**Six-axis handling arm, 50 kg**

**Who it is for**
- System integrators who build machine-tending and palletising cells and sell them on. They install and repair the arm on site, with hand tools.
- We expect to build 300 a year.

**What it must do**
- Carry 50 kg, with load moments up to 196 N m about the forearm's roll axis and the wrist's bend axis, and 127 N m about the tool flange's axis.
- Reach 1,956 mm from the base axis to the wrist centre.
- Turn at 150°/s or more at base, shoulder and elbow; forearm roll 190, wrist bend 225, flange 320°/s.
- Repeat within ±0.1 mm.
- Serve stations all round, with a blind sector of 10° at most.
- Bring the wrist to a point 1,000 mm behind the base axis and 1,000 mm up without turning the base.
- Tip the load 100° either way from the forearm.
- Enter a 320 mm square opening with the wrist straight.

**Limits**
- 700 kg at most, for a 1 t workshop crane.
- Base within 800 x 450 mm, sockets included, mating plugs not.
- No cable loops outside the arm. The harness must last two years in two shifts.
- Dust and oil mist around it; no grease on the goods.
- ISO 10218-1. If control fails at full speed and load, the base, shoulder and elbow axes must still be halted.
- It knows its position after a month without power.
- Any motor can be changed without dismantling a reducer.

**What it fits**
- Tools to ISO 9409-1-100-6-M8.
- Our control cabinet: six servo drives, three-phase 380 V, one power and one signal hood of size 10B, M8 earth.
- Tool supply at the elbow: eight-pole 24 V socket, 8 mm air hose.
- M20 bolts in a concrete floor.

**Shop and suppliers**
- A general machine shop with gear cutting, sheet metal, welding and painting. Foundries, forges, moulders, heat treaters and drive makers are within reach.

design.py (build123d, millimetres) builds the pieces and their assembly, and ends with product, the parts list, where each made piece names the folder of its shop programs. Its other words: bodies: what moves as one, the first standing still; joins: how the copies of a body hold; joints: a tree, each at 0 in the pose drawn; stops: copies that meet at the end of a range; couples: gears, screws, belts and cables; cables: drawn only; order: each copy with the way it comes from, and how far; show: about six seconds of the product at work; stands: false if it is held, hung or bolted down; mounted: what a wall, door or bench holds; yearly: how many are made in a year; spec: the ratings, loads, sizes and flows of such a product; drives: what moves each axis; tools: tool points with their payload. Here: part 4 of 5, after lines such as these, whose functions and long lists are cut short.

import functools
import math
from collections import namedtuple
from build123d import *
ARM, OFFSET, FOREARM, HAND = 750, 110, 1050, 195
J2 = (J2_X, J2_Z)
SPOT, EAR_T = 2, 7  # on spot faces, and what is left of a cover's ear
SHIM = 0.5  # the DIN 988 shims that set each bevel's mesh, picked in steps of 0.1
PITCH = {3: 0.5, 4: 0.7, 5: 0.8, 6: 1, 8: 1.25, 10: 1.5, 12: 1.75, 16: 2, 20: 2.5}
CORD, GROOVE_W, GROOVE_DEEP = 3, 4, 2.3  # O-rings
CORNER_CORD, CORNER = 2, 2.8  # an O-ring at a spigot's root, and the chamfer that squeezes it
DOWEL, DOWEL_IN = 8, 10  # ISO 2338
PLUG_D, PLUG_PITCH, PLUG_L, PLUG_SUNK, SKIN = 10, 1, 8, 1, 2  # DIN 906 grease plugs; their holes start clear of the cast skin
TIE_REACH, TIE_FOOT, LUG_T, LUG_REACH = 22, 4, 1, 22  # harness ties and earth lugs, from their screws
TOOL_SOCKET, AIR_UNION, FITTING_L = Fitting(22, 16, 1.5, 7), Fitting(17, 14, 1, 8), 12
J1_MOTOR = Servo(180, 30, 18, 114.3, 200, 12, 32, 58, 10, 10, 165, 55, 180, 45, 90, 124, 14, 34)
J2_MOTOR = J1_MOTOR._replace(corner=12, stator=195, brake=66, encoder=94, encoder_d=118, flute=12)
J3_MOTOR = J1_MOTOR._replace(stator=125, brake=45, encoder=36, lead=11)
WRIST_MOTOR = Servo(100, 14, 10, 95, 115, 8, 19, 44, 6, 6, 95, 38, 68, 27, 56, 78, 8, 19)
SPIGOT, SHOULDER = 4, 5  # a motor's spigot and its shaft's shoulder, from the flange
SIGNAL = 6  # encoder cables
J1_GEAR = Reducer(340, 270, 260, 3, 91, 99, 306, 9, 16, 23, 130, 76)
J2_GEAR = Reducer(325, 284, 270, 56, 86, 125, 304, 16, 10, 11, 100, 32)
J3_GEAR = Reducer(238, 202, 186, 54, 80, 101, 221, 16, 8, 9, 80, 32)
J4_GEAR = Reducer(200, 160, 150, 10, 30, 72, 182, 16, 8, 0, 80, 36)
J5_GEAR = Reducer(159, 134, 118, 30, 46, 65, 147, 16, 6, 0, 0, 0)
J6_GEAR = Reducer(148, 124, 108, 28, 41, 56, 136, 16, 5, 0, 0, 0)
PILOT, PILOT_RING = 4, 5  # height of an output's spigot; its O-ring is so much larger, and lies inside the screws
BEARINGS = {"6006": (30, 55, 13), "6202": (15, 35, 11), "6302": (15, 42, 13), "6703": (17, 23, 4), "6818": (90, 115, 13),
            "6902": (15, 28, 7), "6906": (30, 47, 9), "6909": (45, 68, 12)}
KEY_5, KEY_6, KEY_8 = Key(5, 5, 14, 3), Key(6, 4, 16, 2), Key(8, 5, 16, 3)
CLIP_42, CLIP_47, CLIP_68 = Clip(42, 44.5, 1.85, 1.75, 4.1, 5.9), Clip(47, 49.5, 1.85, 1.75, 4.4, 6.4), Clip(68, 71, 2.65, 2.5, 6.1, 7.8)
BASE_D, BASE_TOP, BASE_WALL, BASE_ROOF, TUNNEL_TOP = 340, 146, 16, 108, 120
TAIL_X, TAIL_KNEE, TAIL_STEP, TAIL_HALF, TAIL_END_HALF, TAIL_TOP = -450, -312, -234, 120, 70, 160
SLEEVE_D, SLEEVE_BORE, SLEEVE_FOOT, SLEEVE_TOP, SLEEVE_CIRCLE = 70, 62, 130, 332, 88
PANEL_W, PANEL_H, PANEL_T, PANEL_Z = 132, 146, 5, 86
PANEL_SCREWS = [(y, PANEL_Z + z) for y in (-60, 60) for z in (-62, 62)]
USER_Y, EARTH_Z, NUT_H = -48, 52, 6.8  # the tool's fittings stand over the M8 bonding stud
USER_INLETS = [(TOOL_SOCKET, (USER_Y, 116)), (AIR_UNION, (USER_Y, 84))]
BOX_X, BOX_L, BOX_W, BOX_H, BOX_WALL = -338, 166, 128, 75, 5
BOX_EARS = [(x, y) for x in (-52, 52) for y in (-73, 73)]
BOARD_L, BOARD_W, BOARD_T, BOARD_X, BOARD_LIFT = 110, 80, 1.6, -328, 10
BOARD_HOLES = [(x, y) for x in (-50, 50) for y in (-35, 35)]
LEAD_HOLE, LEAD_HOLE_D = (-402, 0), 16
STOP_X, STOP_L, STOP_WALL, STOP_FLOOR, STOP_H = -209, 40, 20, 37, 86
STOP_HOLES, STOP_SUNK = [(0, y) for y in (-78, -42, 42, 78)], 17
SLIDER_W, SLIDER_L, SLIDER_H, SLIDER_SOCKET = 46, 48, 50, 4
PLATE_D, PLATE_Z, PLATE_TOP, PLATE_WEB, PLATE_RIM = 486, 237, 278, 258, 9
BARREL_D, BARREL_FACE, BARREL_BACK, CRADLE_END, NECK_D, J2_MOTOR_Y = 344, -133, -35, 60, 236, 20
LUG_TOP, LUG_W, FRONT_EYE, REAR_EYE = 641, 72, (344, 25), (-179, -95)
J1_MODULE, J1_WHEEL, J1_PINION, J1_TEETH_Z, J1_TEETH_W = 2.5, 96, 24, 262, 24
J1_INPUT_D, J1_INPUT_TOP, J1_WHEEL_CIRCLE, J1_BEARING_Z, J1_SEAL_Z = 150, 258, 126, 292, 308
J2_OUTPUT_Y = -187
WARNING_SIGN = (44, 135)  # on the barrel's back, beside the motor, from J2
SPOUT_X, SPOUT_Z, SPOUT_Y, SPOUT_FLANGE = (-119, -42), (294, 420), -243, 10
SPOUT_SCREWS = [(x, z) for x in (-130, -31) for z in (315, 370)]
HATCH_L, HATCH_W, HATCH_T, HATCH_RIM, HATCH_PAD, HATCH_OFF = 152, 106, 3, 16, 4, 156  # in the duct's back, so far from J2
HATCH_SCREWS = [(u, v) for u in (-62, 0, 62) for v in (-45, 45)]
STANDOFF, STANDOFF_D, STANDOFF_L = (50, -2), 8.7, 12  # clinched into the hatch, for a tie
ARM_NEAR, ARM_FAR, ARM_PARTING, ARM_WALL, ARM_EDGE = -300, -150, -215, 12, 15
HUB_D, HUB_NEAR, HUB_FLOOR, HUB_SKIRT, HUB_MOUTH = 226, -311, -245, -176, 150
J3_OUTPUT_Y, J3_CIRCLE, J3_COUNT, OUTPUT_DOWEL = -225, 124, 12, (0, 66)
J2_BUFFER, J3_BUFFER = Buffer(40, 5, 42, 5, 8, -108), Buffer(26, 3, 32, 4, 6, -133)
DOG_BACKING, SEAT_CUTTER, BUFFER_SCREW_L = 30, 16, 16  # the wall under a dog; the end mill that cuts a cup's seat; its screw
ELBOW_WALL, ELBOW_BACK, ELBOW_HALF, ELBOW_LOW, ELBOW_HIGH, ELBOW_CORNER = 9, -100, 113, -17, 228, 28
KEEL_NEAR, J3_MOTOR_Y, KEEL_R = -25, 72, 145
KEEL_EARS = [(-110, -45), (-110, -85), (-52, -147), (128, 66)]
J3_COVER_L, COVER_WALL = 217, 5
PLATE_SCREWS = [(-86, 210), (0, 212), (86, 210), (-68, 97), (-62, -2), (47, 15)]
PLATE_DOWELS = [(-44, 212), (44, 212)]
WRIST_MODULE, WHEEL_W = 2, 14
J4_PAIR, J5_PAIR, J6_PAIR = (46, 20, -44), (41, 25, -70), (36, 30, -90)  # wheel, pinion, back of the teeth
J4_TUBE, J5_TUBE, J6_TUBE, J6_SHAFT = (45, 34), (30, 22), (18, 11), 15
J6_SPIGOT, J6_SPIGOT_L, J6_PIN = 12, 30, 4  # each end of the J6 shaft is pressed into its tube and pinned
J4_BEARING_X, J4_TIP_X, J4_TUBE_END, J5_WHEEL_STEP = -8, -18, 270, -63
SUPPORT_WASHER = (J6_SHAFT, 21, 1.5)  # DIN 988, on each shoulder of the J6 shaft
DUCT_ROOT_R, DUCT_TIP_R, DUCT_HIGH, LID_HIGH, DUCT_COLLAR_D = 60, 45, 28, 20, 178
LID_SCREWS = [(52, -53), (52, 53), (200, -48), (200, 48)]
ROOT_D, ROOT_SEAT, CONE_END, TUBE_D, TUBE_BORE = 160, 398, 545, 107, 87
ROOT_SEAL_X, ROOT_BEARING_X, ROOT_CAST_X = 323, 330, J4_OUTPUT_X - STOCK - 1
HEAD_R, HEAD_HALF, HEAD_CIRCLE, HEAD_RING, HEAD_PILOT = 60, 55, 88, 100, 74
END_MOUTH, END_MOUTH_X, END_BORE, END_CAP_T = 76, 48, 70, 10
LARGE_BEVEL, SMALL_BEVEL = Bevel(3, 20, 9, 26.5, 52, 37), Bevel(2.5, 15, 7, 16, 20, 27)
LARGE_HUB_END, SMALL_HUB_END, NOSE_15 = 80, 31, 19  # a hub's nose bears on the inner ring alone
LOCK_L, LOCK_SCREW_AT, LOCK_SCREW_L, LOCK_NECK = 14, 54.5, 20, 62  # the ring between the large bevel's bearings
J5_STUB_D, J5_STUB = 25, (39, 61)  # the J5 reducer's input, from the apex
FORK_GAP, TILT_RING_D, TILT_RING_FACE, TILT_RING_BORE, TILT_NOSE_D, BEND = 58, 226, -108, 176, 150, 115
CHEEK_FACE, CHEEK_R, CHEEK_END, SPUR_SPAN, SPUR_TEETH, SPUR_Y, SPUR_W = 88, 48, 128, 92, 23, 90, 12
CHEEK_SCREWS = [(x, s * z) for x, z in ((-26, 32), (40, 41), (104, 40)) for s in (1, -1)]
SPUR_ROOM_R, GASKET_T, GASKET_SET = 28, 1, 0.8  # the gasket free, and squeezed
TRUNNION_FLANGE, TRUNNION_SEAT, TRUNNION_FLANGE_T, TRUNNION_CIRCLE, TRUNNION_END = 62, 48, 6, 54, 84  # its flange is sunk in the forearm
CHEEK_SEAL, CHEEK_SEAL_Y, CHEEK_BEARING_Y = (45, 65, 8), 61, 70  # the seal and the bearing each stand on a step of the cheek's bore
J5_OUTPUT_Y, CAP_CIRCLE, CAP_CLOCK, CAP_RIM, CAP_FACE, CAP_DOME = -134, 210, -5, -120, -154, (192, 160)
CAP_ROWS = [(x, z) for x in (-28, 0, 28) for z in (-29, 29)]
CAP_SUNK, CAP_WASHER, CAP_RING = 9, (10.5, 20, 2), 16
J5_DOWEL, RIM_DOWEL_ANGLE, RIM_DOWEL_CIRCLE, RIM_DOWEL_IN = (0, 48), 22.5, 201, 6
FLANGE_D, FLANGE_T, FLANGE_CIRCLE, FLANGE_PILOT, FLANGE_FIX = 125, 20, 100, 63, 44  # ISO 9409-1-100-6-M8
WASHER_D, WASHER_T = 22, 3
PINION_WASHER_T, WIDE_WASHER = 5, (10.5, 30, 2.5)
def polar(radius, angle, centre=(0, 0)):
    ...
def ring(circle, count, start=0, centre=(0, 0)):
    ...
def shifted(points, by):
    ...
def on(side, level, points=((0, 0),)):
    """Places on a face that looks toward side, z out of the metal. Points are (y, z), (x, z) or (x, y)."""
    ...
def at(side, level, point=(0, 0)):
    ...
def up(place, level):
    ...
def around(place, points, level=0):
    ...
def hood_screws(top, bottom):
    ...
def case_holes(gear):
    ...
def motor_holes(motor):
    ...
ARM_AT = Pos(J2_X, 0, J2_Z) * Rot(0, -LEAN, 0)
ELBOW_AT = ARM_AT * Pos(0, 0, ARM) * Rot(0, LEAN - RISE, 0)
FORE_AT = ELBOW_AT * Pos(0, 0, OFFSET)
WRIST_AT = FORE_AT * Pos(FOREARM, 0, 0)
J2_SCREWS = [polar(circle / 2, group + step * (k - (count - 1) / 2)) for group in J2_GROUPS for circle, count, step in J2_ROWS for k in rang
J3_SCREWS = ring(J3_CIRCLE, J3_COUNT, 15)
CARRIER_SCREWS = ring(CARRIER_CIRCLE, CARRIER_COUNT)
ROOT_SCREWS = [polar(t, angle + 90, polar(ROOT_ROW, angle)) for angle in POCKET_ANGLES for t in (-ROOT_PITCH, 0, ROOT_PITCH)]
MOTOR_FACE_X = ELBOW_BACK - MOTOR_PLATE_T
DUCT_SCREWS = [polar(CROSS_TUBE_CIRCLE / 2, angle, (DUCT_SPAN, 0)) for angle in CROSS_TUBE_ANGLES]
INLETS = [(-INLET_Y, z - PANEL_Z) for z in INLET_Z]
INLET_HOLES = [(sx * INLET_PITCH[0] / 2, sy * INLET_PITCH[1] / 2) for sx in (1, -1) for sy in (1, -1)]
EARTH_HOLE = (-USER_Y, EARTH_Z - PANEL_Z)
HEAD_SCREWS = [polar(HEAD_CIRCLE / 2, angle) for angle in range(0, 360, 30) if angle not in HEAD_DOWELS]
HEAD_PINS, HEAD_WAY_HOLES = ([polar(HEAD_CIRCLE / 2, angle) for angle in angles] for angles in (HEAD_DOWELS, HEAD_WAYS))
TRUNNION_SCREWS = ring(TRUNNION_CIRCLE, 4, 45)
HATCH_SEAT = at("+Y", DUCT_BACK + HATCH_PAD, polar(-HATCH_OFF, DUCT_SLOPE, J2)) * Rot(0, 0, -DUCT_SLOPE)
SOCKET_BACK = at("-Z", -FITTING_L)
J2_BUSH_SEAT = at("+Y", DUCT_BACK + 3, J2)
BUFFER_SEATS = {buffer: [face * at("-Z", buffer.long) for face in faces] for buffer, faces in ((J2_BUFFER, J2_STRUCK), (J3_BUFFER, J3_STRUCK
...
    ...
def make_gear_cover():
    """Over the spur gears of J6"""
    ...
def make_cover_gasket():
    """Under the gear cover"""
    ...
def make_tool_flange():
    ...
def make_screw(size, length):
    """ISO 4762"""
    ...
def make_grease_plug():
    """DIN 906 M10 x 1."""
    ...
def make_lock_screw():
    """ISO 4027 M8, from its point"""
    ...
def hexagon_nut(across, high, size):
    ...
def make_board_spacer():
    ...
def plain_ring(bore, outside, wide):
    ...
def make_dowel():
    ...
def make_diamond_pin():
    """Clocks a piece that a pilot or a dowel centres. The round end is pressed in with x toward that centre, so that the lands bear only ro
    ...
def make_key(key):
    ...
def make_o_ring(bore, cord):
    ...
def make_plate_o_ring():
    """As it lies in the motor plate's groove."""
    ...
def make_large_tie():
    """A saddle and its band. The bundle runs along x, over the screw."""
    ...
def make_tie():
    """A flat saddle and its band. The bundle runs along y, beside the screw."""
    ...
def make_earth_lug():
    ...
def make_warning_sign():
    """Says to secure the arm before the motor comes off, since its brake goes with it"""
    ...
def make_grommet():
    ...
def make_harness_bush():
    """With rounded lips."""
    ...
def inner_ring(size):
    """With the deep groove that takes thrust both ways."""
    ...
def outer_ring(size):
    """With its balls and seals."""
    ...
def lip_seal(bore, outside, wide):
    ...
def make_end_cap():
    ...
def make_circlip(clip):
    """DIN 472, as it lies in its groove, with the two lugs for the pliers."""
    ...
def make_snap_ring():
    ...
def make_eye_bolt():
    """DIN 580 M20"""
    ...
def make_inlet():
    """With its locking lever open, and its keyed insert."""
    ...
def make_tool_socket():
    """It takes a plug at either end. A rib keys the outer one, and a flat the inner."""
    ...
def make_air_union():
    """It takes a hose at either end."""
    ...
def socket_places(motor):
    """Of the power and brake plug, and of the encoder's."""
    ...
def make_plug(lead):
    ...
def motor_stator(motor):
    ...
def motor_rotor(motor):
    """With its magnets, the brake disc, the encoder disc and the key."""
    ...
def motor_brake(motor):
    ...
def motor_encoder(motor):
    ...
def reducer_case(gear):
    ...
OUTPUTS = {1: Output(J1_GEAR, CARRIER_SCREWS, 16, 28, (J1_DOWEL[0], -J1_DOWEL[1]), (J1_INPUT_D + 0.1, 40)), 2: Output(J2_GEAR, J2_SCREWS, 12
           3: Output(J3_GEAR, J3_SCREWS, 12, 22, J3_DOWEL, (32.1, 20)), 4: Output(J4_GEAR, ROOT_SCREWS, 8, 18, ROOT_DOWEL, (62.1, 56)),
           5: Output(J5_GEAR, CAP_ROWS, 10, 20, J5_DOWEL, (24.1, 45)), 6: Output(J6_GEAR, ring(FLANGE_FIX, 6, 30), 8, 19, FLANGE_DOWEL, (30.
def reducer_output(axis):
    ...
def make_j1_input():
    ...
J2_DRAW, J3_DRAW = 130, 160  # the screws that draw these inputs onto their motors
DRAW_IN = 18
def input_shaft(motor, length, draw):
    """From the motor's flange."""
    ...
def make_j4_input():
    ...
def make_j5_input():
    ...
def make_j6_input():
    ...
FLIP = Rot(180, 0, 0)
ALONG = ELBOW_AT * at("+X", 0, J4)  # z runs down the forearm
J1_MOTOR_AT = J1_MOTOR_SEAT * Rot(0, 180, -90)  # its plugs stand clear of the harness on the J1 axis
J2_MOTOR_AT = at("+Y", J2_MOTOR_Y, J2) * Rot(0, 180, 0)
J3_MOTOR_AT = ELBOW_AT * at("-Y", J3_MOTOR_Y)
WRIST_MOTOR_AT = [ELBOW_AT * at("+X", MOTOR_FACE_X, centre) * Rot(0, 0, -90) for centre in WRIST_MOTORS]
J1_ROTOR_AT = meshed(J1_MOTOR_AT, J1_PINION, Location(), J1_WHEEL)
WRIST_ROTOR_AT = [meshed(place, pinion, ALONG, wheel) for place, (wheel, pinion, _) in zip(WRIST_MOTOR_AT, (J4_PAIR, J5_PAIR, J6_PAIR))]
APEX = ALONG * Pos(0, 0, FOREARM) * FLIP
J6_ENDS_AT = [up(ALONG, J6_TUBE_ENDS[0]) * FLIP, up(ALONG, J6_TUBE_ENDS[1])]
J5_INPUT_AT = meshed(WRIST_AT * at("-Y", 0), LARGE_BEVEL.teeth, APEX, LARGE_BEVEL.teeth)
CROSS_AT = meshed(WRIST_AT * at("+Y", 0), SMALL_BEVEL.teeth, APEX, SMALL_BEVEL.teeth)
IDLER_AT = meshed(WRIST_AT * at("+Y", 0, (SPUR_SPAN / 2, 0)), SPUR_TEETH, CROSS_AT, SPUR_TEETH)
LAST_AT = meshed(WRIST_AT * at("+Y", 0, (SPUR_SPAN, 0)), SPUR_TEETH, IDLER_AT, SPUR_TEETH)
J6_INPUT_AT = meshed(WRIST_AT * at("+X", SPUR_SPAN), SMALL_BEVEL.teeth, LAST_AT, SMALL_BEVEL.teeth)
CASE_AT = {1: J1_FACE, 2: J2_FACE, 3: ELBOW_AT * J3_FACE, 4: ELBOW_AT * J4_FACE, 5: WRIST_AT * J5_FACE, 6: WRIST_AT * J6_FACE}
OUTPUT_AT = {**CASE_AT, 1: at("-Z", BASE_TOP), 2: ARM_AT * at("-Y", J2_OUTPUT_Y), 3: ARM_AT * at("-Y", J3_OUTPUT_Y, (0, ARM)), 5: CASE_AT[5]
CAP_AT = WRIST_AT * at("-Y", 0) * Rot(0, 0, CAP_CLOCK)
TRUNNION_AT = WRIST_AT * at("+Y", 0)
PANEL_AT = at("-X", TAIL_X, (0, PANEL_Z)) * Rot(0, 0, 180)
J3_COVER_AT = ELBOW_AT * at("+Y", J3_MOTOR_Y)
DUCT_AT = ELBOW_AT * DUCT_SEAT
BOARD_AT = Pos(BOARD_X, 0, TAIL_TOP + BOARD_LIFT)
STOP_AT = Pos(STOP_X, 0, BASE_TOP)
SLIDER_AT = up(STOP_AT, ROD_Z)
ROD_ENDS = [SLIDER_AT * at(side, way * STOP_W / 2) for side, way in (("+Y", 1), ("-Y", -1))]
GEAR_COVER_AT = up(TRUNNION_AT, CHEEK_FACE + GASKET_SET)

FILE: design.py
FITTINGS_AT = [[at("-X", TAIL_X - PANEL_T, point), J3_COVER_AT * outlet] for (_, point), outlet in zip(USER_INLETS, outlet_places())]
BUFFERS_AT = {buffer: [ARM_AT * seat for seat in seats] for buffer, seats in BUFFER_SEATS.items()}
LARGE_TIES = [("base", BASE_TIE), ("turret", TURRET_TIE)]
TIES = [("turret", LUG_TIE), ("turret", HATCH_TIE), ("lower arm", ARM_AT * DRUM_TIE), ("lower arm", ARM_AT * HUB_TIE), ("elbow", DUCT_AT * DUCT_TIE)]
EARTHS = [("base", BASE_EARTH), ("lower arm", ARM_AT * ARM_EARTH)]
MOTORS = [(J1_MOTOR, J1_MOTOR_AT, "turret"), (J2_MOTOR, J2_MOTOR_AT, "turret"), (J3_MOTOR, J3_MOTOR_AT, "elbow")] + [(WRIST_MOTOR, place, "elbow") for place in WRIST_MOTOR_AT]
PINION_ENDS = [J4_PINION_END] + [pair[2] + WHEEL_W + 1 - MOTOR_FACE_X for pair in (J5_PAIR, J6_PAIR)]


def clocking(point, centre=(0, 0)):
    """A diamond pin at that point of a joint face, turned to the pilot or dowel at centre. Its relieved end lies under the face."""
    return Pos(*point, -DOWEL_IN) * Rot(0, 0, math.degrees(math.atan2(centre[1] - point[1], centre[0] - point[0])))


def within(frame, places):
    return [frame * place for place in places]


def of(body, places):
    return [(body, place) for place in (places if isinstance(places, list) else [places])]


def case_screws(axis):
    gear = OUTPUTS[axis].gear
    return around(CASE_AT[axis], case_holes(gear), -gear.front - gear.sunk)


def motor_screws(*axes):
    return [place * FLIP for motor, seat, _ in (MOTORS[axis - 1] for axis in axes) for place in around(seat, motor_holes(motor), -motor.flange)]


def o_ring_on(seat):
    return up(seat, CORD / 2 - GROOVE_DEEP)


def o_ring_under(face):
    """In the chamfer of a bore in that face."""
    return up(face, -CORNER_CORD / 2)


def plugged(body, frame, plugs):
    return [(body, frame * up(place, -PLUG_SUNK)) for place, _ in plugs]


# Each washer at a shaft's end, with its body.
END_WASHERS = [*[(f"J{axis} rotor", up(place, end)) for axis, place, end in zip((4, 5, 6), WRIST_ROTOR_AT, PINION_ENDS)],
               ("J6 shaft", up(APEX, SMALL_BEVEL.front) * FLIP), ("cross shaft", up(CROSS_AT, SPUR_END)), ("last shaft", up(LAST_AT, SPUR_END)), ("J6 input", up(J6_INPUT_AT, SMALL_BEVEL.front) * FLIP),
               ("J6 shaft", up(ALONG, J6_PAIR[2]) * FLIP)]
WIDE_WASHER_AT = up(J5_INPUT_AT, J5_STUB[0]) * FLIP
CAP_WASHERS = around(CAP_AT, CAP_ROWS, -CAP_FACE - CAP_SUNK)

# The plain grease plugs of each piece.
PLUGS = {"Base": plugged("base", Location(), BASE_PLUGS), "Turret": plugged("turret", Location(), TURRET_PLUGS), "Lower arm": plugged("lower arm", ARM_AT, ARM_PLUGS),
         "Elbow housing": plugged("elbow", ELBOW_AT, ELBOW_PLUGS), "Forearm": plugged("forearm", FORE_AT, HEAD_PLUGS),
         "Tilting body": plugged("hand", WRIST_AT, HAND_PLUGS), "Gear cover": plugged("hand", GEAR_COVER_AT, COVER_PLUGS)}

# ISO 4762, class 12.9: size, length, and each copy's body and place.
# The M6 screws on the end washers are tightened to 8 N m, and then clamp with about 6.7 kN.
SCREWS = {
    "Carrier screw": (16, 60, of("base", on("-Z", BASE_ROOF + 2, CARRIER_SCREWS))),
    "Sleeve screw": (5, 16, of("base", on("+Z", SLEEVE_FOOT + 6, ring(SLEEVE_CIRCLE, 4, 45)))),
    "Stop screw": (16, 45, of("base", around(STOP_AT, STOP_HOLES, STOP_FLOOR - STOP_SUNK))),
    "Stop rod screw": (10, 25, of("base", [up(place, PINION_WASHER_T) for place in ROD_ENDS])),
    "Panel screw": (5, 12, of("base", on("-X", TAIL_X - PANEL_T, PANEL_SCREWS))),
    "Inlet screw": (4, 8, of("base", [place for inlet in INLETS for place in around(PANEL_AT, shifted(INLET_HOLES, inlet), PANEL_T + 4)])),
    "Earth stud": (8, 25, of("base", PANEL_AT * Pos(*EARTH_HOLE) * FLIP)),
    "Earth screw": (6, 10, [(body, up(place, LUG_T)) for body, place in EARTHS]),
    "Tie screw": (6, 12, [(body, up(place, TIE_FOOT)) for body, place in LARGE_TIES + TIES]),
    "Box screw": (5, 16, of("base", on("+Z", TAIL_TOP + EAR_T, shifted(BOX_EARS, (BOX_X, 0))))),
    "Board screw": (3, 6, of("base", around(BOARD_AT, BOARD_HOLES, BOARD_T))),
    "J1 case screw": (16, 90, of("turret", case_screws(1))),
    "Centre gear screw": (8, 30, of("centre gear", on("+Z", J1_TEETH_Z + J1_TEETH_W - 9, ring(J1_WHEEL_CIRCLE, 6)))),
    "J1 pinion screw": (10, 25, of("J1 rotor", up(J1_ROTOR_AT, J1_MOTOR.reach + 1 + PINION_WASHER_T))),
    "J1 motor screw": (12, 35, of("turret", motor_screws(1))),
    "J2 motor screw": (12, 35, of("turret", motor_screws(2))),
    "J2 case screw": (10, 40, of("turret", case_screws(2))),
    "J2 draw screw": (10, J2_DRAW, of("J2 rotor", up(J2_MOTOR_AT, J2_MOTOR.reach - DRAW_IN + J2_DRAW))),
    "Shoulder duct screw": (8, 20, of("turret", on("-Y", SPOUT_Y - SPOUT_FLANGE, SPOUT_SCREWS))),
    "Hatch screw": (5, 10, of("turret", around(HATCH_SEAT, HATCH_SCREWS, HATCH_T))),
    "J2 output screw": (12, 50, of("lower arm", within(ARM_AT, on("-Y", ARM_PARTING + 2, J2_SCREWS)))),
    "J3 output screw": (12, 30, of("lower arm", within(ARM_AT, on("-Y", HUB_FLOOR + 8, shifted(J3_SCREWS, (0, ARM)))))),
    **{name: (buffer.screw, BUFFER_SCREW_L, of("lower arm", [up(place, buffer.floor) for place in BUFFERS_AT[buffer]]))
       for name, buffer in (("Buffer screw", J2_BUFFER), ("J3 buffer screw", J3_BUFFER))},
    "J3 case screw": (8, 35, of("elbow", case_screws(3))),
    "J4 case screw": (8, 35, of("elbow", case_screws(4))),
    "J3 motor screw": (12, 35, of("elbow", motor_screws(3))),
    "J3 draw screw": (10, J3_DRAW, of("J3 rotor", up(J3_MOTOR_AT, J3_MOTOR.reach - DRAW_IN + J3_DRAW))),
    "Motor plate screw": (8, 25, of("elbow", within(ELBOW_AT, on("-X", MOTOR_FACE_X + 9, PLATE_SCREWS)))),
    "Wrist motor screw": (8, 20, of("elbow", motor_screws(4, 5, 6))),
    "J4 pinion screw": (6, 80, of("J4 rotor", up(END_WASHERS[0][1], WASHER_T))),
    "J5 pinion screw": (6, 35, of("J5 rotor", up(END_WASHERS[1][1], WASHER_T))),
    "End screw": (6, 16, [(body, up(place, WASHER_T)) for body, place in END_WASHERS[2:]]),
    "Rear cover screw": (5, 12, of("elbow", within(ELBOW_AT, hood_screws(ELBOW_HIGH - 0.5, ELBOW_LOW + 0.5)))),
    "J3 cover screw": (6, 16, of("elbow", within(ELBOW_AT, on("+Y", J3_MOTOR_Y + EAR_T, KEEL_EARS)))),
    "Elbow duct screw": (6, 30, of("elbow", around(DUCT_AT, DUCT_SCREWS, DUCT_HIGH - 10))),
    "Duct lid screw": (6, 16, of("elbow", around(DUCT_AT, LID_SCREWS, DUCT_HIGH + 6))),
    "Forearm screw": (8, 100, of("forearm", within(FORE_AT, on("+X", ROOT_SEAT, ROOT_SCREWS)))),
    "Adapter screw": (8, 20, of("forearm", around(CASE_AT[5], HEAD_SCREWS, -J5_GEAR.length - 9))),
    "J5 bevel screw": (10, 20, of("J5 input", up(WIDE_WASHER_AT, WIDE_WASHER[2]))),
    "J5 case screw": (6, 25, of("forearm", case_screws(5))),
    "Trunnion screw": (4, 16, of("forearm", around(TRUNNION_AT, TRUNNION_SCREWS, TRUNNION_SEAT + TRUNNION_FLANGE_T))),
    "Cap rim screw": (8, 30, of("hand", around(CAP_AT, ring(CAP_CIRCLE, 8), -CAP_RIM))),
    "Cap centre screw": (10, 30, of("hand", [up(place, CAP_WASHER[2]) for place in CAP_WASHERS])),
    "Idler screw": (6, 30, of("hand", up(IDLER_AT, SPUR_END + 1.6))),
    "Gear cover screw": (5, 16, of("hand", within(WRIST_AT, on("+Y", CHEEK_FACE + GASKET_SET + EAR_T, CHEEK_SCREWS)))),
    "J6 case screw": (5, 25, of("hand", case_screws(6))),
    "Flange screw": (8, 20, of("flange", around(OUTPUT_AT[6], OUTPUTS[6].holes, FLANGE_T - 14.5))),
}

# Each ball bearing: its place, then the body and the piece of its inner ring, and of its outer ring.
BEARING_SEATS = {
    "6818": [(Pos(0, 0, J1_BEARING_Z), "centre gear", "Centre gear-1", "turret", "Turret-1")],
    "6909": [(up(ALONG, J4_BEARING_X), "J4 tube", "J4 tube-1", "elbow", "Elbow housing-1"),
             *[(up(APEX, level), "J5 shaft", "Large bevel-1", "forearm", "Forearm-1") for level in (LARGE_BEVEL.back, REAR_6909)],
             (up(J5_INPUT_AT, LARGE_BEVEL.back), "J5 input", "J5 input bevel-1", "forearm", "Forearm-1"),
             (up(TRUNNION_AT, CHEEK_BEARING_Y), "forearm", "Trunnion-1", "hand", "Tilting body-1")],
    "6906": [(up(ALONG, J4_PAIR[2]), "J5 shaft", "J5 tube-1", "J4 tube", "J4 wheel-1"),
             (up(WRIST_MOTOR_AT[0], J4_TIP_X - MOTOR_FACE_X), "J4 rotor", "J4 pinion-1", "elbow", "Elbow housing-1")],
    "6006": [(up(ALONG, ROOT_BEARING_X), "J5 shaft", "J5 tube-1", "forearm", "Forearm-1")],
    "6202": [(up(ALONG, J5_WHEEL_BACK), "J6 shaft", "J6 shaft end-1", "J5 shaft", "J5 wheel-1"), (up(APEX, SMALL_HUB_END), "J6 shaft", "J6 shaft end-2", "J5 shaft", "Large bevel-1")],
    "6703": [(place, "J6 shaft", f"J6 shaft end-{number}", "J5 shaft", "J5 tube-1") for number, place in enumerate(J6_ENDS_AT, 1)],
    "6902": [*[(up(CROSS_AT, level), "cross shaft", "Bevel shaft-1", "forearm", "Trunnion-1") for level in (SMALL_BEVEL.back, TRUNNION_END - BEARINGS["6902"][2])],
             (up(IDLER_AT, IDLER_BEARING_Y), "hand", "Idler pin-1", "idler", "Idler-1")],
    "6302": [(up(LAST_AT, level), "last shaft", "Bevel shaft-2", "hand", "Tilting body-1") for level in (SMALL_BEVEL.back, TRUNNION_END - BEARINGS["6302"][2])],
}

# Each round O-ring: bore, cord, and each copy's body and place.
O_RINGS = {
    "J1 O-ring": (J1_GEAR.body + 6, CORD, of("turret", o_ring_on(at("-Z", PLATE_Z)))),
    "Carrier O-ring": (J1_GEAR.pilot + PILOT_RING, CORD, of("base", o_ring_on(at("+Z", BASE_TOP)))),
    "Sleeve O-ring": (SLEEVE_D, CORNER_CORD, of("base", o_ring_under(at("+Z", SLEEVE_FOOT)))),
    **{f"J{axis} O-ring": (OUTPUTS[axis].gear.pilot + PILOT_RING, CORD, of(body, o_ring_on(OUTPUT_AT[axis] * FLIP))) for axis, body in enumerate(("lower arm", "lower arm", "forearm"), 2)},
    **{f"J{axis} case O-ring": (OUTPUTS[axis].gear.body, CORNER_CORD, of(body, o_ring_under(up(CASE_AT[axis], -OUTPUTS[axis].gear.back))))
       for axis, body in enumerate(("turret", "elbow", "elbow", "forearm", "hand"), 2)},
    "Adapter O-ring": (HEAD_RING, CORD, of("forearm", o_ring_on(WRIST_AT * at("-Y", -HEAD_HALF)))),
    "Trunnion O-ring": (BEARINGS["6302"][1], CORNER_CORD, of("forearm", o_ring_under(up(TRUNNION_AT, TRUNNION_SEAT)))),
    "Cap O-ring": (CAP_RING, CORD, of("hand", o_ring_on(OUTPUT_AT[5] * FLIP))),
    "Motor O-ring": (J1_MOTOR.seal, CORD, [(body, o_ring_on(place * FLIP)) for _, place, body in MOTORS[:3]]),
    "Wrist motor O-ring": (WRIST_MOTOR.seal, CORD, of("elbow", [o_ring_on(up(place, SPIGOT + 0.1) * FLIP) for place in WRIST_MOTOR_AT])),
}

# Every piece: the body and the place of each copy.
COPIES = {
    "Base": of("base", Location()),
    "Cable sleeve": of("base", Pos(0, 0, SLEEVE_FOOT)),
    "J1 stop": of("base", STOP_AT),
    "Stop rod": of("base", SLIDER_AT * at("+Y", 0)),
    "Stop slider": of("slider", SLIDER_AT),
    "Crush tube": of("slider", [SLIDER_AT * at(side, way * (SLIDER_L / 2 - SLIDER_SOCKET)) for side, way in (("+Y", 1), ("-Y", -1))]),
    "Connector plate": of("base", PANEL_AT),
    "Power inlet": of("base", PANEL_AT * Pos(*INLETS[0], PANEL_T)),
    "Signal inlet": of("base", PANEL_AT * Pos(*INLETS[1], PANEL_T) * Rot(0, 0, 180)),
    "Earth nut": of("base", [PANEL_AT * Pos(*EARTH_HOLE, PANEL_T + k * NUT_H) for k in (0, 1)]),
    "Earth lug": EARTHS,
    "Warning sign": [("turret", at("+Y", BARREL_BACK, shifted([WARNING_SIGN], J2)[0])), ("elbow", up(J3_COVER_AT, J3_COVER_L))],
    "Large harness tie": LARGE_TIES,
    "Harness tie": TIES,
    "Lead grommet": of("base", at("+Z", TAIL_TOP, LEAD_HOLE)),
    "Board spacer": of("base", around(BOARD_AT, BOARD_HOLES, -BOARD_LIFT)),
    "Backup board": of("base", BOARD_AT),
    "Battery box": of("base", Pos(BOX_X, 0, TAIL_TOP)),
    "Turret": of("turret", Location()),
    "Centre gear": of("centre gear", Location()),
    "J1 pinion": of("J1 rotor", J1_ROTOR_AT),
    "Pinion washer": of("J1 rotor", up(J1_ROTOR_AT, J1_MOTOR.reach + 1)) + of("base", ROD_ENDS),
    "Sleeve seal": of("turret", Pos(0, 0, J1_SEAL_Z)),
    "Eye bolt": of("turret", [place * Rot(0, 0, turn) for place, turn in zip(on("+Z", LUG_TOP, [FRONT_EYE, REAR_EYE]), (10, 30))]),
    "Shoulder duct": of("turret", Location()),
    "Duct hatch": of("turret", HATCH_SEAT),
    "Hatch standoff": of("turret", STANDOFF_SEAT),
    "Harness bush": [("turret", J2_BUSH_SEAT), ("elbow", DUCT_AT * FLIP)],
    "Lower arm": of("lower arm", ARM_AT),
    "Name plate": of("lower arm", ARM_AT * at("-Y", ARM_NEAR)),
    "Stop buffer": of("lower arm", BUFFERS_AT[J2_BUFFER]),
    "J3 buffer": of("lower arm", BUFFERS_AT[J3_BUFFER]),
    "Elbow housing": of("elbow", ELBOW_AT),
    "Motor plate": of("elbow", ELBOW_AT),
    "Rear cover": of("elbow", ELBOW_AT),
    "J3 motor cover": of("elbow", J3_COVER_AT),
    **{name: list(zip(("base", "elbow"), places)) for name, places in zip(("Tool socket", "Air union"), FITTINGS_AT)},
    "Tool plug": [(body, place * SOCKET_BACK) for body, place in zip(("base", "elbow"), FITTINGS_AT[0])],
    "Elbow duct": of("elbow", DUCT_AT),
    "Duct lid": of("elbow", up(DUCT_AT, DUCT_HIGH)),
    **{f"J{axis} pinion": of(f"J{axis} rotor", place) for axis, place in zip((4, 5, 6), WRIST_ROTOR_AT)},
    "J4 wheel": of("J4 tube", ALONG),
    "J4 tube": of("J4 tube", ALONG),
    "J5 wheel": of("J5 shaft", ALONG),
    "J5 tube": of("J5 shaft", ALONG),
    "J6 wheel": of("J6 shaft", ALONG),
    "J6 shaft": of("J6 shaft", ALONG),
    "J6 shaft end": of("J6 shaft", J6_ENDS_AT),
    "Shaft pin": of("J6 shaft", [place * at("+Y", -J6_TUBE[0] / 2, (0, -J6_SPIGOT_L / 2)) for place in J6_ENDS_AT]),
    "Support washer": of("J6 shaft", [up(place, J6_SHOULDER) for place in J6_ENDS_AT]),
    "J4 circlip": of("elbow", up(ALONG, J4_BEARING_X - CLIP_68.thick)),
    "Pinion circlip": of("elbow", up(WRIST_MOTOR_AT[0], J4_TIP_X - CLIP_47.thick - MOTOR_FACE_X)),
    "End washer": END_WASHERS,
    "Forearm": of("forearm", FORE_AT),
    "Root seal": of("forearm", up(ALONG, ROOT_SEAL_X)),
    "End cap": of("forearm", up(ALONG, FOREARM + END_MOUTH_X - 1 - END_CAP_T)),
    "Large bevel": of("J5 shaft", APEX),
    "Hub spacer": of("J5 shaft", up(APEX, REAR_6909 - LOCK_L)),
    "Lock ring": of("forearm", APEX),
    "Lock screw": of("forearm", [WRIST_AT * at(side, way * (LOCK_NECK / 2 + 0.5), (-LOCK_SCREW_AT, 0)) for side, way in (("+Z", 1), ("-Z", -1))]),
    "Snap ring": [("J5 shaft", up(APEX, HEAD_SHOULDER - SHIM)), ("J5 input", up(J5_INPUT_AT, LARGE_BEVEL.back + BEARINGS["6909"][2]))],
    "Bearing shim": of("forearm", up(APEX, HEAD_SHOULDER - SHIM)),
    "J5 input bevel": of("J5 input", J5_INPUT_AT),
    "Input shim": of("J5 input", up(J5_INPUT_AT, J5_STUB[1] - SHIM)),
    "Wide washer": of("J5 input", WIDE_WASHER_AT),
    "Bevel shim": [(body, up(place, level - SHIM)) for body, place, level in (("J6 shaft", APEX, SMALL_HUB_END), ("cross shaft", CROSS_AT, SMALL_BEVEL.back),
                                                                             ("last shaft", LAST_AT, SMALL_BEVEL.back), ("J6 input", J6_INPUT_AT, SMALL_HUB_END))],
    "Small bevel": [("J6 shaft", APEX), ("J6 input", J6_INPUT_AT)],
    "Bevel shaft": [("cross shaft", CROSS_AT), ("last shaft", LAST_AT)],
    "Spur gear": [("cross shaft", CROSS_AT), ("last shaft", LAST_AT)],
    "Idler": of("idler", IDLER_AT),
    "Idler pin": of("hand", IDLER_AT),
    "Idler washer": of("hand", up(IDLER_AT, SPUR_END)),
    "Bearing spacer": of("last shaft", up(LAST_AT, SMALL_BEVEL.back + BEARINGS["6302"][2])),
    "Cross shaft spacer": of("cross shaft", up(CROSS_AT, SMALL_BEVEL.back + BEARINGS["6902"][2])),
    "Circlip": of("hand", [up(LAST_AT, level) for level in (TRUNNION_END - BEARINGS["6302"][2] - CLIP_42.thick, TRUNNION_END)]),
    "Trunnion": of("forearm", TRUNNION_AT),
    "Cheek seal": of("hand", up(TRUNNION_AT, CHEEK_SEAL_Y + CHEEK_SEAL[2]) * FLIP),
    "J5 circlip": of("hand", up(TRUNNION_AT, CHEEK_BEARING_Y + BEARINGS["6909"][2]) * Rot(0, 0, 180)),
    "J5 adapter": of("forearm", WRIST_AT * at("-Y", 0)),
    "Tilting body": of("hand", WRIST_AT),
    "Wrist cap": of("hand", CAP_AT),
    "Cap washer": of("hand", CAP_WASHERS),
    "Cap plug": plugged("hand", CAP_AT, CAP_PLUGS),
    "Cover gasket": of("hand", up(TRUNNION_AT, CHEEK_FACE)),
    "Gear cover": of("hand", GEAR_COVER_AT),
    "Tool flange": of("flange", OUTPUT_AT[6]),
    "Key 8": of("J4 tube", [ALONG * key_place(J4_TUBE[0], level) for level in J4_KEYS]) + of("J5 input", J5_INPUT_AT * key_place(J5_STUB_D, sum(J5_STUB) / 2)),
    "Key 6": of("J5 shaft", [ALONG * key_place(J5_TUBE[0], level) for level in J5_KEYS]),
    "Key 5": of("J6 shaft", [place * key_place(J6_SHAFT, J6_KEY) for place in J6_ENDS_AT]) + [(body, place * key_place(J6_SHAFT, SPUR_KEY)) for body, place in (("cross shaft", CROSS_AT), ("last shaft", LAST_AT))]
             + of("J6 input", J6_INPUT_AT * key_place(J6_SHAFT, SMALL_KEY)),
    "Diamond pin": [(body, OUTPUT_AT[axis] * clocking(OUTPUTS[axis].dowel)) for axis, body in enumerate(("base", "lower arm", "lower arm", "forearm", "hand", "flange"), 1)]
                   + of("forearm", [WRIST_AT * at("+Y", -HEAD_HALF) * clocking(pin) for pin in HEAD_PINS]) + of("elbow", ELBOW_AT * at("+X", ELBOW_BACK) * clocking(*PLATE_DOWELS[::-1]))
                   + of("hand", CAP_AT * at("-Z", RIM_DOWEL_IN - DOWEL_IN - TILT_RING_FACE) * clocking(polar(RIM_DOWEL_CIRCLE / 2, -RIM_DOWEL_ANGLE))),
    "Dowel": of("elbow", ELBOW_AT * at("-X", ELBOW_BACK + DOWEL_IN, PLATE_DOWELS[0])),
    "Grease plug": [plug for plugs in PLUGS.values() for plug in plugs],
    "Motor plate O-ring": of("elbow", o_ring_on(ELBOW_AT * at("+X", ELBOW_BACK))),
    **{f"J{axis} reducer case": of(body, CASE_AT[axis]) for axis, body in enumerate(("turret", "turret", "elbow", "elbow", "forearm", "hand"), 1)},
    **{f"J{axis} reducer output": of(body, OUTPUT_AT[axis]) for axis, body in enumerate(("base", "lower arm", "lower arm", "forearm", "hand", "flange"), 1)},
    **{f"J{axis} reducer input": of(body, place) for axis, (body, place) in enumerate((("centre gear", Location()), ("J2 rotor", J2_MOTOR_AT), ("J3 rotor", J3_MOTOR_AT),
                                                                                      ("J4 tube", ALONG), ("J5 input", J5_INPUT_AT), ("J6 input", J6_INPUT_AT)), 1)},
    **{f"J{axis} motor {part}": of(body, place) for axis, (_, place, body) in enumerate(MOTORS[:3], 1) for part in ("stator", "brake", "encoder")},
    **{f"J{axis} motor rotor": of(f"J{axis} rotor", place) for axis, place in enumerate((J1_ROTOR_AT, J2_MOTOR_AT, J3_MOTOR_AT), 1)},
    **{f"Wrist motor {part}": of("elbow", WRIST_MOTOR_AT) for part in ("stator", "brake", "encoder")},
    "Wrist motor rotor": [(f"J{axis} rotor", place) for axis, place in enumerate(WRIST_ROTOR_AT, 4)],
    **{name: [(body, place * socket_places(motor)[0]) for motor, place, body in motors] for name, motors in (("Large power plug", MOTORS[:2]), ("J3 power plug", MOTORS[2:3]), ("Small power plug", MOTORS[3:]))},
    "Encoder plug": [(body, place * socket_places(motor)[1]) for motor, place, body in MOTORS],
    **{f"Bearing {size} inner": [(seat[1], seat[0]) for seat in seats] for size, seats in BEARING_SEATS.items()},
    **{f"Bearing {size} outer": [(seat[3], seat[0]) for seat in seats] for size, seats in BEARING_SEATS.items()},
    **{name: places for name, (_, _, places) in (O_RINGS | SCREWS).items()},
}


def copies(name, piece):
    return [place * piece for _, place in COPIES[name]]


def screws(name):
    return copies(name, make_screw(*SCREWS[name][:2]))


def o_rings(name):
    return copies(name, make_o_ring(*O_RINGS[name][:2]))


if __name__ == "__main__":
    assembly = Compound(children=[
        *copies("Base", make_base()),  # Base
        *copies("Cable sleeve", make_cable_sleeve()),  # Cable sleeve
        *copies("J1 stop", make_j1_stop()),  # J1 stop
        *copies("Stop rod", make_stop_rod()),  # Stop rod
        *copies("Stop slider", make_stop_slider()),  # Stop slider
        *copies("Crush tube", make_crush_tube()),  # Crush tube
        *copies("Connector plate", make_connector_plate()),  # Connector plate
        *copies("Backup board", make_backup_board()),  # Backup board
        *copies("Battery box", make_battery_box()),  # Battery box
        *copies("Turret", make_turret()),  # Turret
        *copies("Centre gear", make_centre_gear()),  # Centre gear
        *copies("J1 pinion", make_j1_pinion()),  # J1 pinion
        *copies("Pinion washer", make_pinion_washer()),  # Pinion washer
        *copies("Shoulder duct", make_shoulder_duct()),  # Shoulder duct
        *copies("Duct hatch", make_duct_hatch()),  # Duct hatch
        *copies("Lower arm", make_lower_arm()),  # Lower arm
        *copies("Name plate", make_name_plate()),  # Name plate
        *copies("Stop buffer", make_stop_buffer()),  # Stop buffer
        *copies("J3 buffer", make_j3_buffer()),  # J3 buffer
        *copies("Elbow housing", make_elbow_housing()),  # Elbow housing
        *copies("Motor plate", make_motor_plate()),  # Motor plate
        *copies("Rear cover", make_rear_cover()),  # Rear cover
        *copies("J3 motor cover", make_j3_motor_cover()),  # J3 motor cover
        *copies("Elbow duct", make_elbow_duct()),  # Elbow duct
        *copies("Duct lid", make_duct_lid()),  # Duct lid
        *copies("J4 pinion", make_j4_pinion()),  # J4 pinion
        *copies("J5 pinion", make_j5_pinion()),  # J5 pinion
        *copies("J6 pinion", make_j6_pinion()),  # J6 pinion
        *copies("J4 wheel", make_j4_wheel()),  # J4 wheel
        *copies("J5 wheel", make_j5_wheel()),  # J5 wheel
        *copies("J6 wheel", make_j6_wheel()),  # J6 wheel
        *copies("J4 tube", make_j4_tube()),  # J4 tube
        *copies("J5 tube", make_j5_tube()),  # J5 tube
        *copies("J6 shaft", make_j6_shaft()),  # J6 shaft
        *copies("J6 shaft end", make_j6_shaft_end()),  # J6 shaft end
        *copies("End washer", make_end_washer()),  # End washer
        *copies("Forearm", make_forearm()),  # Forearm
        *copies("Large bevel", make_large_bevel()),  # Large bevel
        *copies("Hub spacer", make_hub_spacer()),  # Hub spacer
        *copies("Lock ring", make_lock_ring()),  # Lock ring
        *copies("J5 input bevel", make_j5_input_bevel()),  # J5 input bevel
        *copies("Small bevel", make_small_bevel()),  # Small bevel
        *copies("Bevel shaft", make_bevel_shaft()),  # Bevel shaft
        *copies("Spur gear", make_spur_gear()),  # Spur gear
        *copies("Idler", make_idler()),  # Idler
        *copies("Idler pin", make_idler_pin()),  # Idler pin
        *copies("Bearing spacer", make_bearing_spacer()),  # Bearing spacer
        *copies("Cross shaft spacer", make_cross_shaft_spacer()),  # Cross shaft spacer
        *copies("Trunnion", make_trunnion()),  # Trunnion
        *copies("J5 adapter", make_j5_adapter()),  # J5 adapter
        *copies("Tilting body", make_tilting_body()),  # Tilting body
        *copies("Wrist cap", make_wrist_cap()),  # Wrist cap
        *copies("Gear cover", make_gear_cover()),  # Gear cover
        *copies("Cover gasket", make_cover_gasket()),  # Cover gasket
        *copies("Tool flange", make_tool_flange()),  # Tool flange
        *copies("Board spacer", make_board_spacer()),  # Board spacer
        *copies("Eye bolt", make_eye_bolt()),  # Eye bolt
        *copies("End cap", make_end_cap()),  # End cap
        *copies("Circlip", make_circlip(CLIP_42)),  # Circlip
        *copies("J4 circlip", make_circlip(CLIP_68)),  # J4 circlip
        *copies("Pinion circlip", make_circlip(CLIP_47)),  # Pinion circlip
        *copies("J5 circlip", make_circlip(CLIP_68)),  # J5 circlip
        *copies("Snap ring", make_snap_ring()),  # Snap ring
        *copies("Lock screw", make_lock_screw()),  # Lock screw
        *copies("Dowel", make_dowel()),  # Dowel
        *copies("Diamond pin", make_diamond_pin()),  # Diamond pin
        *copies("Grease plug", make_grease_plug()),  # Grease plug
        *copies("Cap plug", make_grease_plug()),  # Cap plug
        *copies("J1 reducer case", reducer_case(J1_GEAR)),  # J1 reducer case
        *copies("J1 reducer output", reducer_output(1)),  # J1 reducer output
        *copies("J1 reducer input", make_j1_input()),  # J1 reducer input
        *copies("J2 reducer case", reducer_case(J2_GEAR)),  # J2 reducer case
        *copies("J2 reducer output", reducer_output(2)),  # J2 reducer output
        *copies("J2 reducer input", input_shaft(J2_MOTOR, J2_MOTOR_Y - J2_OUTPUT_Y - 24, J2_DRAW)),  # J2 reducer input
        *copies("J3 reducer case", reducer_case(J3_GEAR)),  # J3 reducer case
        *copies("J3 reducer output", reducer_output(3)),  # J3 reducer output
        *copies("J3 reducer input", input_shaft(J3_MOTOR, J3_MOTOR_Y - J3_OUTPUT_Y - 24, J3_DRAW)),  # J3 reducer input
        *copies("J4 reducer case", reducer_case(J4_GEAR)),  # J4 reducer case
        *copies("J4 reducer output", reducer_output(4)),  # J4 reducer output
        *copies("J4 reducer input", make_j4_input()),  # J4 reducer input
        *copies("J5 reducer case", reducer_case(J5_GEAR)),  # J5 reducer case
        *copies("J5 reducer output", reducer_output(5)),  # J5 reducer output
        *copies("J5 reducer input", make_j5_input()),  # J5 reducer input
        *copies("J6 reducer case", reducer_case(J6_GEAR)),  # J6 reducer case
        *copies("J6 reducer output", reducer_output(6)),  # J6 reducer output
        *copies("J6 reducer input", make_j6_input()),  # J6 reducer input
        *copies("J1 motor stator", motor_stator(J1_MOTOR)),  # J1 motor stator
        *copies("J1 motor rotor", motor_rotor(J1_MOTOR)),  # J1 motor rotor
        *copies("J1 motor brake", motor_brake(J1_MOTOR)),  # J1 motor brake
        *copies("J1 motor encoder", motor_encoder(J1_MOTOR)),  # J1 motor encoder
        *copies("J2 motor stator", motor_stator(J2_MOTOR)),  # J2 motor stator
        *copies("J2 motor rotor", motor_rotor(J2_MOTOR)),  # J2 motor rotor
        *copies("J2 motor brake", motor_brake(J2_MOTOR)),  # J2 motor brake
        *copies("J2 motor encoder", motor_encoder(J2_MOTOR)),  # J2 motor encoder
        *copies("J3 motor stator", motor_stator(J3_MOTOR)),  # J3 motor stator
        *copies("J3 motor rotor", motor_rotor(J3_MOTOR)),  # J3 motor rotor
        *copies("J3 motor brake", motor_brake(J3_MOTOR)),  # J3 motor brake
        *copies("J3 motor encoder", motor_encoder(J3_MOTOR)),  # J3 motor encoder
        *copies("Wrist motor stator", motor_stator(WRIST_MOTOR)),  # Wrist motor stator
        *copies("Wrist motor rotor", motor_rotor(WRIST_MOTOR)),  # Wrist motor rotor
        *copies("Wrist motor brake", motor_brake(WRIST_MOTOR)),  # Wrist motor brake
        *copies("Wrist motor encoder", motor_encoder(WRIST_MOTOR)),  # Wrist motor encoder
        *copies("Large power plug", make_plug(J1_MOTOR.lead)),  # Large power plug
        *copies("J3 power plug", make_plug(J3_MOTOR.lead)),  # J3 power plug
        *copies("Small power plug", make_plug(WRIST_MOTOR.lead)),  # Small power plug
        *copies("Encoder plug", make_plug(SIGNAL)),  # Encoder plug
        *copies("Power inlet", make_inlet()),  # Power inlet
        *copies("Signal inlet", make_inlet()),  # Signal inlet
        *copies("Tool socket", make_tool_socket()),  # Tool socket
        *copies("Tool plug", make_plug(TOOL_SOCKET.line)),  # Tool plug
        *copies("Air union", make_air_union()),  # Air union
        *copies("Earth nut", hexagon_nut(13, NUT_H, 8)),  # Earth nut
        *copies("Earth lug", make_earth_lug()),  # Earth lug
        *copies("Warning sign", make_warning_sign()),  # Warning sign
        *copies("Large harness tie", make_large_tie()),  # Large harness tie
        *copies("Harness tie", make_tie()),  # Harness tie
        *copies("Hatch standoff", plain_ring(6, STANDOFF_D, STANDOFF_L)),  # Hatch standoff
        *copies("Lead grommet", make_grommet()),  # Lead grommet
        *copies("Harness bush", make_harness_bush()),  # Harness bush
        *copies("Shaft pin", plain_ring(2.4, J6_PIN, J6_TUBE[0])),  # Shaft pin
        *copies("Support washer", plain_ring(*SUPPORT_WASHER)),  # Support washer
        *copies("Bevel shim", plain_ring(J6_SHAFT, 21, SHIM)),  # Bevel shim
        *copies("Input shim", plain_ring(J5_STUB_D, 35, SHIM)),  # Input shim
        *copies("Bearing shim", plain_ring(55, 68, SHIM)),  # Bearing shim
        *copies("Sleeve seal", lip_seal(SLEEVE_D, 90, 10)),  # Sleeve seal
        *copies("Root seal", lip_seal(*BEARINGS["6006"][:2], ROOT_BEARING_X - ROOT_SEAL_X)),  # Root seal
        *copies("Cheek seal", lip_seal(*CHEEK_SEAL)),  # Cheek seal
        *copies("Idler washer", plain_ring(6.4, 18, 1.6)),  # Idler washer
        *copies("Wide washer", plain_ring(*WIDE_WASHER)),  # Wide washer
        *copies("Cap washer", plain_ring(*CAP_WASHER)),  # Cap washer
        *copies("Key 8", make_key(KEY_8)),  # Key 8
        *copies("Key 6", make_key(KEY_6)),  # Key 6
        *copies("Key 5", make_key(KEY_5)),  # Key 5

        *copies("Bearing 6006 inner", inner_ring("6006")),  # Bearing 6006 inner
        *copies("Bearing 6006 outer", outer_ring("6006")),  # Bearing 6006 outer
        *copies("Bearing 6202 inner", inner_ring("6202")),  # Bearing 6202 inner
        *copies("Bearing 6202 outer", outer_ring("6202")),  # Bearing 6202 outer
        *copies("Bearing 6302 inner", inner_ring("6302")),  # Bearing 6302 inner
        *copies("Bearing 6302 outer", outer_ring("6302")),  # Bearing 6302 outer
        *copies("Bearing 6703 inner", inner_ring("6703")),  # Bearing 6703 inner
        *copies("Bearing 6703 outer", outer_ring("6703")),  # Bearing 6703 outer
        *copies("Bearing 6818 inner", inner_ring("6818")),  # Bearing 6818 inner
        *copies("Bearing 6818 outer", outer_ring("6818")),  # Bearing 6818 outer
        *copies("Bearing 6902 inner", inner_ring("6902")),  # Bearing 6902 inner
        *copies("Bearing 6902 outer", outer_ring("6902")),  # Bearing 6902 outer
        *copies("Bearing 6906 inner", inner_ring("6906")),  # Bearing 6906 inner
        *copies("Bearing 6906 outer", outer_ring("6906")),  # Bearing 6906 outer
        *copies("Bearing 6909 inner", inner_ring("6909")),  # Bearing 6909 inner
        *copies("Bearing 6909 outer", outer_ring("6909")),  # Bearing 6909 outer
        *copies("Motor plate O-ring", make_plate_o_ring()),  # Motor plate O-ring
        *o_rings("J1 O-ring"),  # J1 O-ring
        *o_rings("Carrier O-ring"),  # Carrier O-ring
        *o_rings("Sleeve O-ring"),  # Sleeve O-ring
        *o_rings("J2 O-ring"),  # J2 O-ring
        *o_rings("J3 O-ring"),  # J3 O-ring
        *o_rings("J4 O-ring"),  # J4 O-ring
        *o_rings("J2 case O-ring"),  # J2 case O-ring
        *o_rings("J3 case O-ring"),  # J3 case O-ring
        *o_rings("J4 case O-ring"),  # J4 case O-ring
        *o_rings("J5 case O-ring"),  # J5 case O-ring
        *o_rings("J6 case O-ring"),  # J6 case O-ring
        *o_rings("Adapter O-ring"),  # Adapter O-ring
        *o_rings("Trunnion O-ring"),  # Trunnion O-ring
        *o_rings("Cap O-ring"),  # Cap O-ring
        *o_rings("Motor O-ring"),  # Motor O-ring
        *o_rings("Wrist motor O-ring"),  # Wrist motor O-ring
        *screws("Carrier screw"),  # Carrier screw
        *screws("Sleeve screw"),  # Sleeve screw
        *screws("Stop screw"),  # Stop screw
        *screws("Stop rod screw"),  # Stop rod screw
        *screws("Panel screw"),  # Panel screw
        *screws("Inlet screw"),  # Inlet screw
        *screws("Earth stud"),  # Earth stud
        *screws("Earth screw"),  # Earth screw
        *screws("Tie screw"),  # Tie screw
        *screws("Box screw"),  # Box screw
        *screws("Board screw"),  # Board screw
        *screws("J1 case screw"),  # J1 case screw
        *screws("Centre gear screw"),  # Centre gear screw
        *screws("J1 pinion screw"),  # J1 pinion screw
        *screws("J1 motor screw"),  # J1 motor screw
        *screws("J2 motor screw"),  # J2 motor screw
        *screws("J2 case screw"),  # J2 case screw
        *screws("J2 draw screw"),  # J2 draw screw
        *screws("Shoulder duct screw"),  # Shoulder duct screw
        *screws("Hatch screw"),  # Hatch screw
        *screws("J2 output screw"),  # J2 output screw
        *screws("J3 output screw"),  # J3 output screw
        *screws("Buffer screw"),  # Buffer screw
        *screws("J3 buffer screw"),  # J3 buffer screw
        *screws("J3 case screw"),  # J3 case screw
        *screws("J4 case screw"),  # J4 case screw
        *screws("J3 motor screw"),  # J3 motor screw
        *screws("J3 draw screw"),  # J3 draw screw
        *screws("Motor plate screw"),  # Motor plate screw
        *screws("Wrist motor screw"),  # Wrist motor screw
        *screws("J4 pinion screw"),  # J4 pinion screw
        *screws("J5 pinion screw"),  # J5 pinion screw
        *screws("End screw"),  # End screw
        *screws("Rear cover screw"),  # Rear cover screw
        *screws("J3 cover screw"),  # J3 cover screw
        *screws("Elbow duct screw"),  # Elbow duct screw
        *screws("Duct lid screw"),  # Duct lid screw
        *screws("Forearm screw"),  # Forearm screw
        *screws("Adapter screw"),  # Adapter screw
        *screws("J5 bevel screw"),  # J5 bevel screw
        *screws("J5 case screw"),  # J5 case screw
        *screws("Trunnion screw"),  # Trunnion screw
        *screws("Cap rim screw"),  # Cap rim screw
        *screws("Cap centre screw"),  # Cap centre screw
        *screws("Idler screw"),  # Idler screw
        *screws("Gear cover screw"),  # Gear cover screw
        *screws("J6 case screw"),  # J6 case screw
        *screws("Flange screw"),  # Flange screw
    ])


# ================================================================ the product
def every(name):
    return [f"{name}-{k + 1}" for k in range(len(COPIES[name]))]


def place_of(copy):
    name, _, number = copy.rpartition("-")
    return COPIES[name][int(number) - 1][1]


def xyz(vector):
    return [round(value, 5) for value in vector]


ORANGE, BLACK = "#e07a26 paint", "black paint"
IRON, LIGHT, GEAR_STEEL = "ductile iron", "aluminium A356", "case-hardening steel 16MnCr5"
MADE = {
    "Base": (IRON, BLACK), "Turret": (IRON, ORANGE), "Lower arm": (IRON, ORANGE), "Battery box": (LIGHT, BLACK),
    **{name: (LIGHT, ORANGE) for name in ("Shoulder duct", "Elbow housing", "Rear cover", "J3 motor cover", "Elbow duct", "Duct lid", "Forearm", "Tilting body", "Gear cover")},
    "Wrist cap": ("aluminium 6061-T6", ORANGE), "Motor plate": ("aluminium 6061-T6", "aluminium"), "Name plate": ("aluminium 5052-H32", BLACK),
    **{name: (GEAR_STEEL, "steel") for name in ("Centre gear", "J1 pinion", "J4 pinion", "J5 pinion", "J6 pinion", "J4 wheel", "J5 wheel", "J6 wheel",
                                                 "Large bevel", "J5 input bevel", "Small bevel", "Bevel shaft", "Spur gear", "Idler")},
    **{name: ("alloy steel 42CrMo4", "steel") for name in ("J4 tube", "J5 tube", "J6 shaft", "J6 shaft end", "Trunnion")},
    **{name: ("steel C45", "steel") for name in ("Cable sleeve", "Idler pin", "Bearing spacer", "Cross shaft spacer", "Hub spacer", "Lock ring")},
    **{name: ("alloy steel 42CrMo4", "blackened steel") for name in ("J1 stop", "Stop rod", "Stop slider", "End washer")},
    "Tool flange": ("steel C45", "blackened steel"), "Crush tube": ("aluminium 6063-T6", BLACK), "Duct hatch": ("mild steel S235", ORANGE),
    "J5 adapter": ("aluminium 7075-T6", "aluminium"), "Connector plate": ("mild steel S235", BLACK),
    "Pinion washer": ("mild steel S235", "blackened steel"), "Backup board": ("FR4", "green plastic"), "Cover gasket": ("rubber NBR", "black rubber"),
    **{name: ("aluminium 6061-T6", ORANGE) for name in ("Stop buffer", "J3 buffer")}, "Diamond pin": ("alloy steel 42CrMo4", "steel"),
}


def thread(size, start, end, male=False):
    return {"male": male, "d": size, "pitch": PITCH[size], "from": list(start), "to": list(end)}


def fitting_thread(fitting):
    return {"male": True, "d": fitting.thread, "pitch": fitting.pitch, "from": [0, 0, 0], "to": [0, 0, -FITTING_L]}


def bought(name, grams, finish="steel", **more):
    return {"bought": name, "grams": grams, "finish": finish, **more}


def reducer_pieces(axis, name, grams, finish, input_threads=()):
    _, holes, size, depth, _, _ = OUTPUTS[axis]
    return {f"J{axis} reducer case": bought(name, grams[0], finish, material="steel"),
            f"J{axis} reducer output": bought(name, grams[1], finish, material="steel", threads=[thread(size, (*hole, 0), (*hole, -depth)) for hole in holes]),
            f"J{axis} reducer input": bought(name, grams[2], material="steel", threads=list(input_threads))}


def motor_pieces(prefix, motor, rating, brake, grams):
    name = f"AC servo motor 380 V {rating}, with shaft seal, 24 V spring brake of {brake} N m, thermal protector and 17-bit absolute encoder"
    shaft_end = thread(motor.tapped, (0, 0, motor.reach), (0, 0, motor.reach - 2.4 * motor.tapped - 2))
    return {f"{prefix} motor stator": bought(name, round(0.58 * grams), BLACK), f"{prefix} motor rotor": bought(name, round(0.25 * grams), threads=[shaft_end]),
            f"{prefix} motor brake": bought(name, round(0.14 * grams), BLACK), f"{prefix} motor encoder": bought(name, round(0.03 * grams), BLACK)}


def bearing_piece(size, share):
    bore, outside, wide = BEARINGS[size]
    clearance = " C3" if size in ("6202", "6703", "6902", "6906", "6909") else ""  # a thin ring takes on most of its seat's interference
    return bought(f"ball bearing {size}-2RS{clearance} {bore} x {outside} x {wide}", round(share * 0.0044 * (outside ** 2 - bore ** 2) * wide), material="bearing steel 100Cr6")


PIECES = {
    **{name: {"folder": name.lower().replace(" ", "_"), "material": material, "finish": finish} for name, (material, finish) in MADE.items()},
    **{name: {"bought": f"ISO4762 M{size}x{length}", "finish": "blackened steel"} for name, (size, length, _) in SCREWS.items()},
    **{name: {"bought": f"ORING {bore}x{cord}", "material": "rubber NBR"} for name, (bore, cord, _) in O_RINGS.items()},
    "Motor plate O-ring": bought("O-ring 195 x 3, laid in its groove", 5, "black rubber", material="rubber NBR"),
    **{f"Bearing {size} {side}": bearing_piece(size, share) for size in BEARINGS for side, share in (("inner", 0.35), ("outer", 0.65))},
    **reducer_pieces(1, "hollow cycloidal reducer, flange 340, 34.86:1, 1960 N m", (24000, 27000, 5000), BLACK,
                     [thread(8, (*hole, J1_INPUT_TOP), (*hole, J1_INPUT_TOP - 15)) for hole in ring(J1_WHEEL_CIRCLE, 6)]),
    **reducer_pieces(2, "cycloidal reducer, flange 325, 129:1, 3136 N m", (11800, 31000, 1200), "blackened steel"),
    **reducer_pieces(3, "cycloidal reducer, flange 238, 129:1, 1600 N m", (7000, 13500, 1500), ORANGE),
    **reducer_pieces(4, "hollow cycloidal reducer, flange 200, 36.57:1, 343 N m, with a crossed-roller main bearing for a moment of 1960 N m", (3500, 5300, 700), BLACK),
    **reducer_pieces(5, "cycloidal reducer, flange 159, 57:1, 412 N m", (2500, 3450, 350), "blackened steel", [thread(10, (0, 0, J5_STUB[0] + 0.5), (0, 0, J5_STUB[0] + 20.5))]),
    **reducer_pieces(6, "cycloidal reducer, flange 148, 57:1, 167 N m", (2000, 2600, 100), "blackened steel", [thread(6, (0, 0, J6_STUB), (0, 0, J6_STUB + 15))]),
    **motor_pieces("J1", J1_MOTOR, "4.5 kW, 21.5 N m at 2000 rpm, 64 N m and 4000 rpm at most", 35, 23000),
    **motor_pieces("J2", J2_MOTOR, "5.5 kW, 30 N m at 1750 rpm, 80 N m and 4000 rpm at most", 72, 29000),
    **motor_pieces("J3", J3_MOTOR, "3 kW, 14.5 N m at 2000 rpm, 42 N m and 4000 rpm at most", 35, 17000),
    **motor_pieces("Wrist", WRIST_MOTOR, "1.2 kW, 3.8 N m at 3000 rpm, 11.4 N m and 5000 rpm at most", 8, 4800),
    "Large power plug": bought("keyed motor plug, 6 poles, 630 V 40 A", 60, "black plastic"),
    "J3 power plug": bought("keyed motor plug, 6 poles, 630 V 25 A", 40, "black plastic"),
    "Small power plug": bought("keyed motor plug, 6 poles, 630 V 10 A", 15, "black plastic"),
    "Encoder plug": bought("keyed encoder plug, 9 poles", 10, "black plastic"),
    "Power inlet": bought("bulkhead connector 10B with one lever, modular, 690 V, 9 contacts of 40 A, 12 of 10 A and earth", 260, BLACK),
    "Signal inlet": bought("bulkhead connector 10B with one lever, 42 contacts of 10 A, for encoders and brakes", 220, BLACK),
    "Tool socket": bought("keyed feed-through socket M16 x 1.5, 8 poles, 30 V 2 A, for the tool's signals", 18, "black plastic", threads=[fitting_thread(TOOL_SOCKET)]),
    "Tool plug": bought("keyed plug, 8 poles, 30 V 2 A", 10, "black plastic"),
    "Air union": bought("push-in bulkhead union M14 x 1, for hose of 8, 10 bar", 14, "black plastic", threads=[fitting_thread(AIR_UNION)]),
    "Earth nut": {"bought": "ISO4032 M8"},
    "Earth lug": bought("toothed ring terminal M6", 3, "zinc steel", material="copper"),
    "Warning sign": bought("adhesive sign 50 x 20 x 1, secure the arm before removing this motor", 1.4, "yellow plastic"),
    "Large harness tie": bought("cable tie 8 wide in a screw saddle M6, round 40 x 38", 9, "black plastic", material="PA6"),
    "Harness tie": bought("cable tie 8 wide in a flat screw saddle M6, round 28 x 24", 8, "black plastic", material="PA6"),
    "Hatch standoff": {"bought": f"STANDOFF M6x{STANDOFF_L}"},
    "Lead grommet": bought("cable bush 16 x 17", 2, "black rubber", material="rubber EPDM"),
    "Harness bush": bought("cable bush for a hole of 100, bore 94", 14, "black plastic", material="PA6"),
    "Shaft pin": bought("slotted pin ISO 8752 4 x 18", 1.1, "blackened steel"),
    "Support washer": bought("hardened support washer DIN 988 S 15 x 21 x 1.5", 2),
    "Bevel shim": bought("shim ring DIN 988 15 x 21 x 0.5", 0.7),
    "Input shim": bought("shim ring DIN 988 25 x 35 x 0.5", 1.8),
    "Bearing shim": bought("shim ring DIN 988 55 x 68 x 0.5", 4.9),
    "Lock screw": bought("set screw with cone point ISO 4027 M8 x 20", 6, "blackened steel", threads=[thread(8, (0, 0, LOCK_SCREW_L), (0, 0, 3), True)]),
    "Board spacer": bought("hexagon spacer M3 x 10, male and female", 2, "brass", threads=[thread(3, (0, 0, 0), (0, 0, -6), True), thread(3, (0, 0, BOARD_LIFT), (0, 0, 2))]),
    "Eye bolt": bought("lifting eye bolt DIN 580 M20", 450, "zinc steel", threads=[thread(20, (0, 0, 0), (0, 0, -30), True)]),
    "Sleeve seal": bought("lip seal 70 x 90 x 10", 35, "black rubber", material="rubber NBR"),
    "Root seal": bought("lip seal 30 x 55 x 7", 15, "black rubber", material="rubber NBR"),
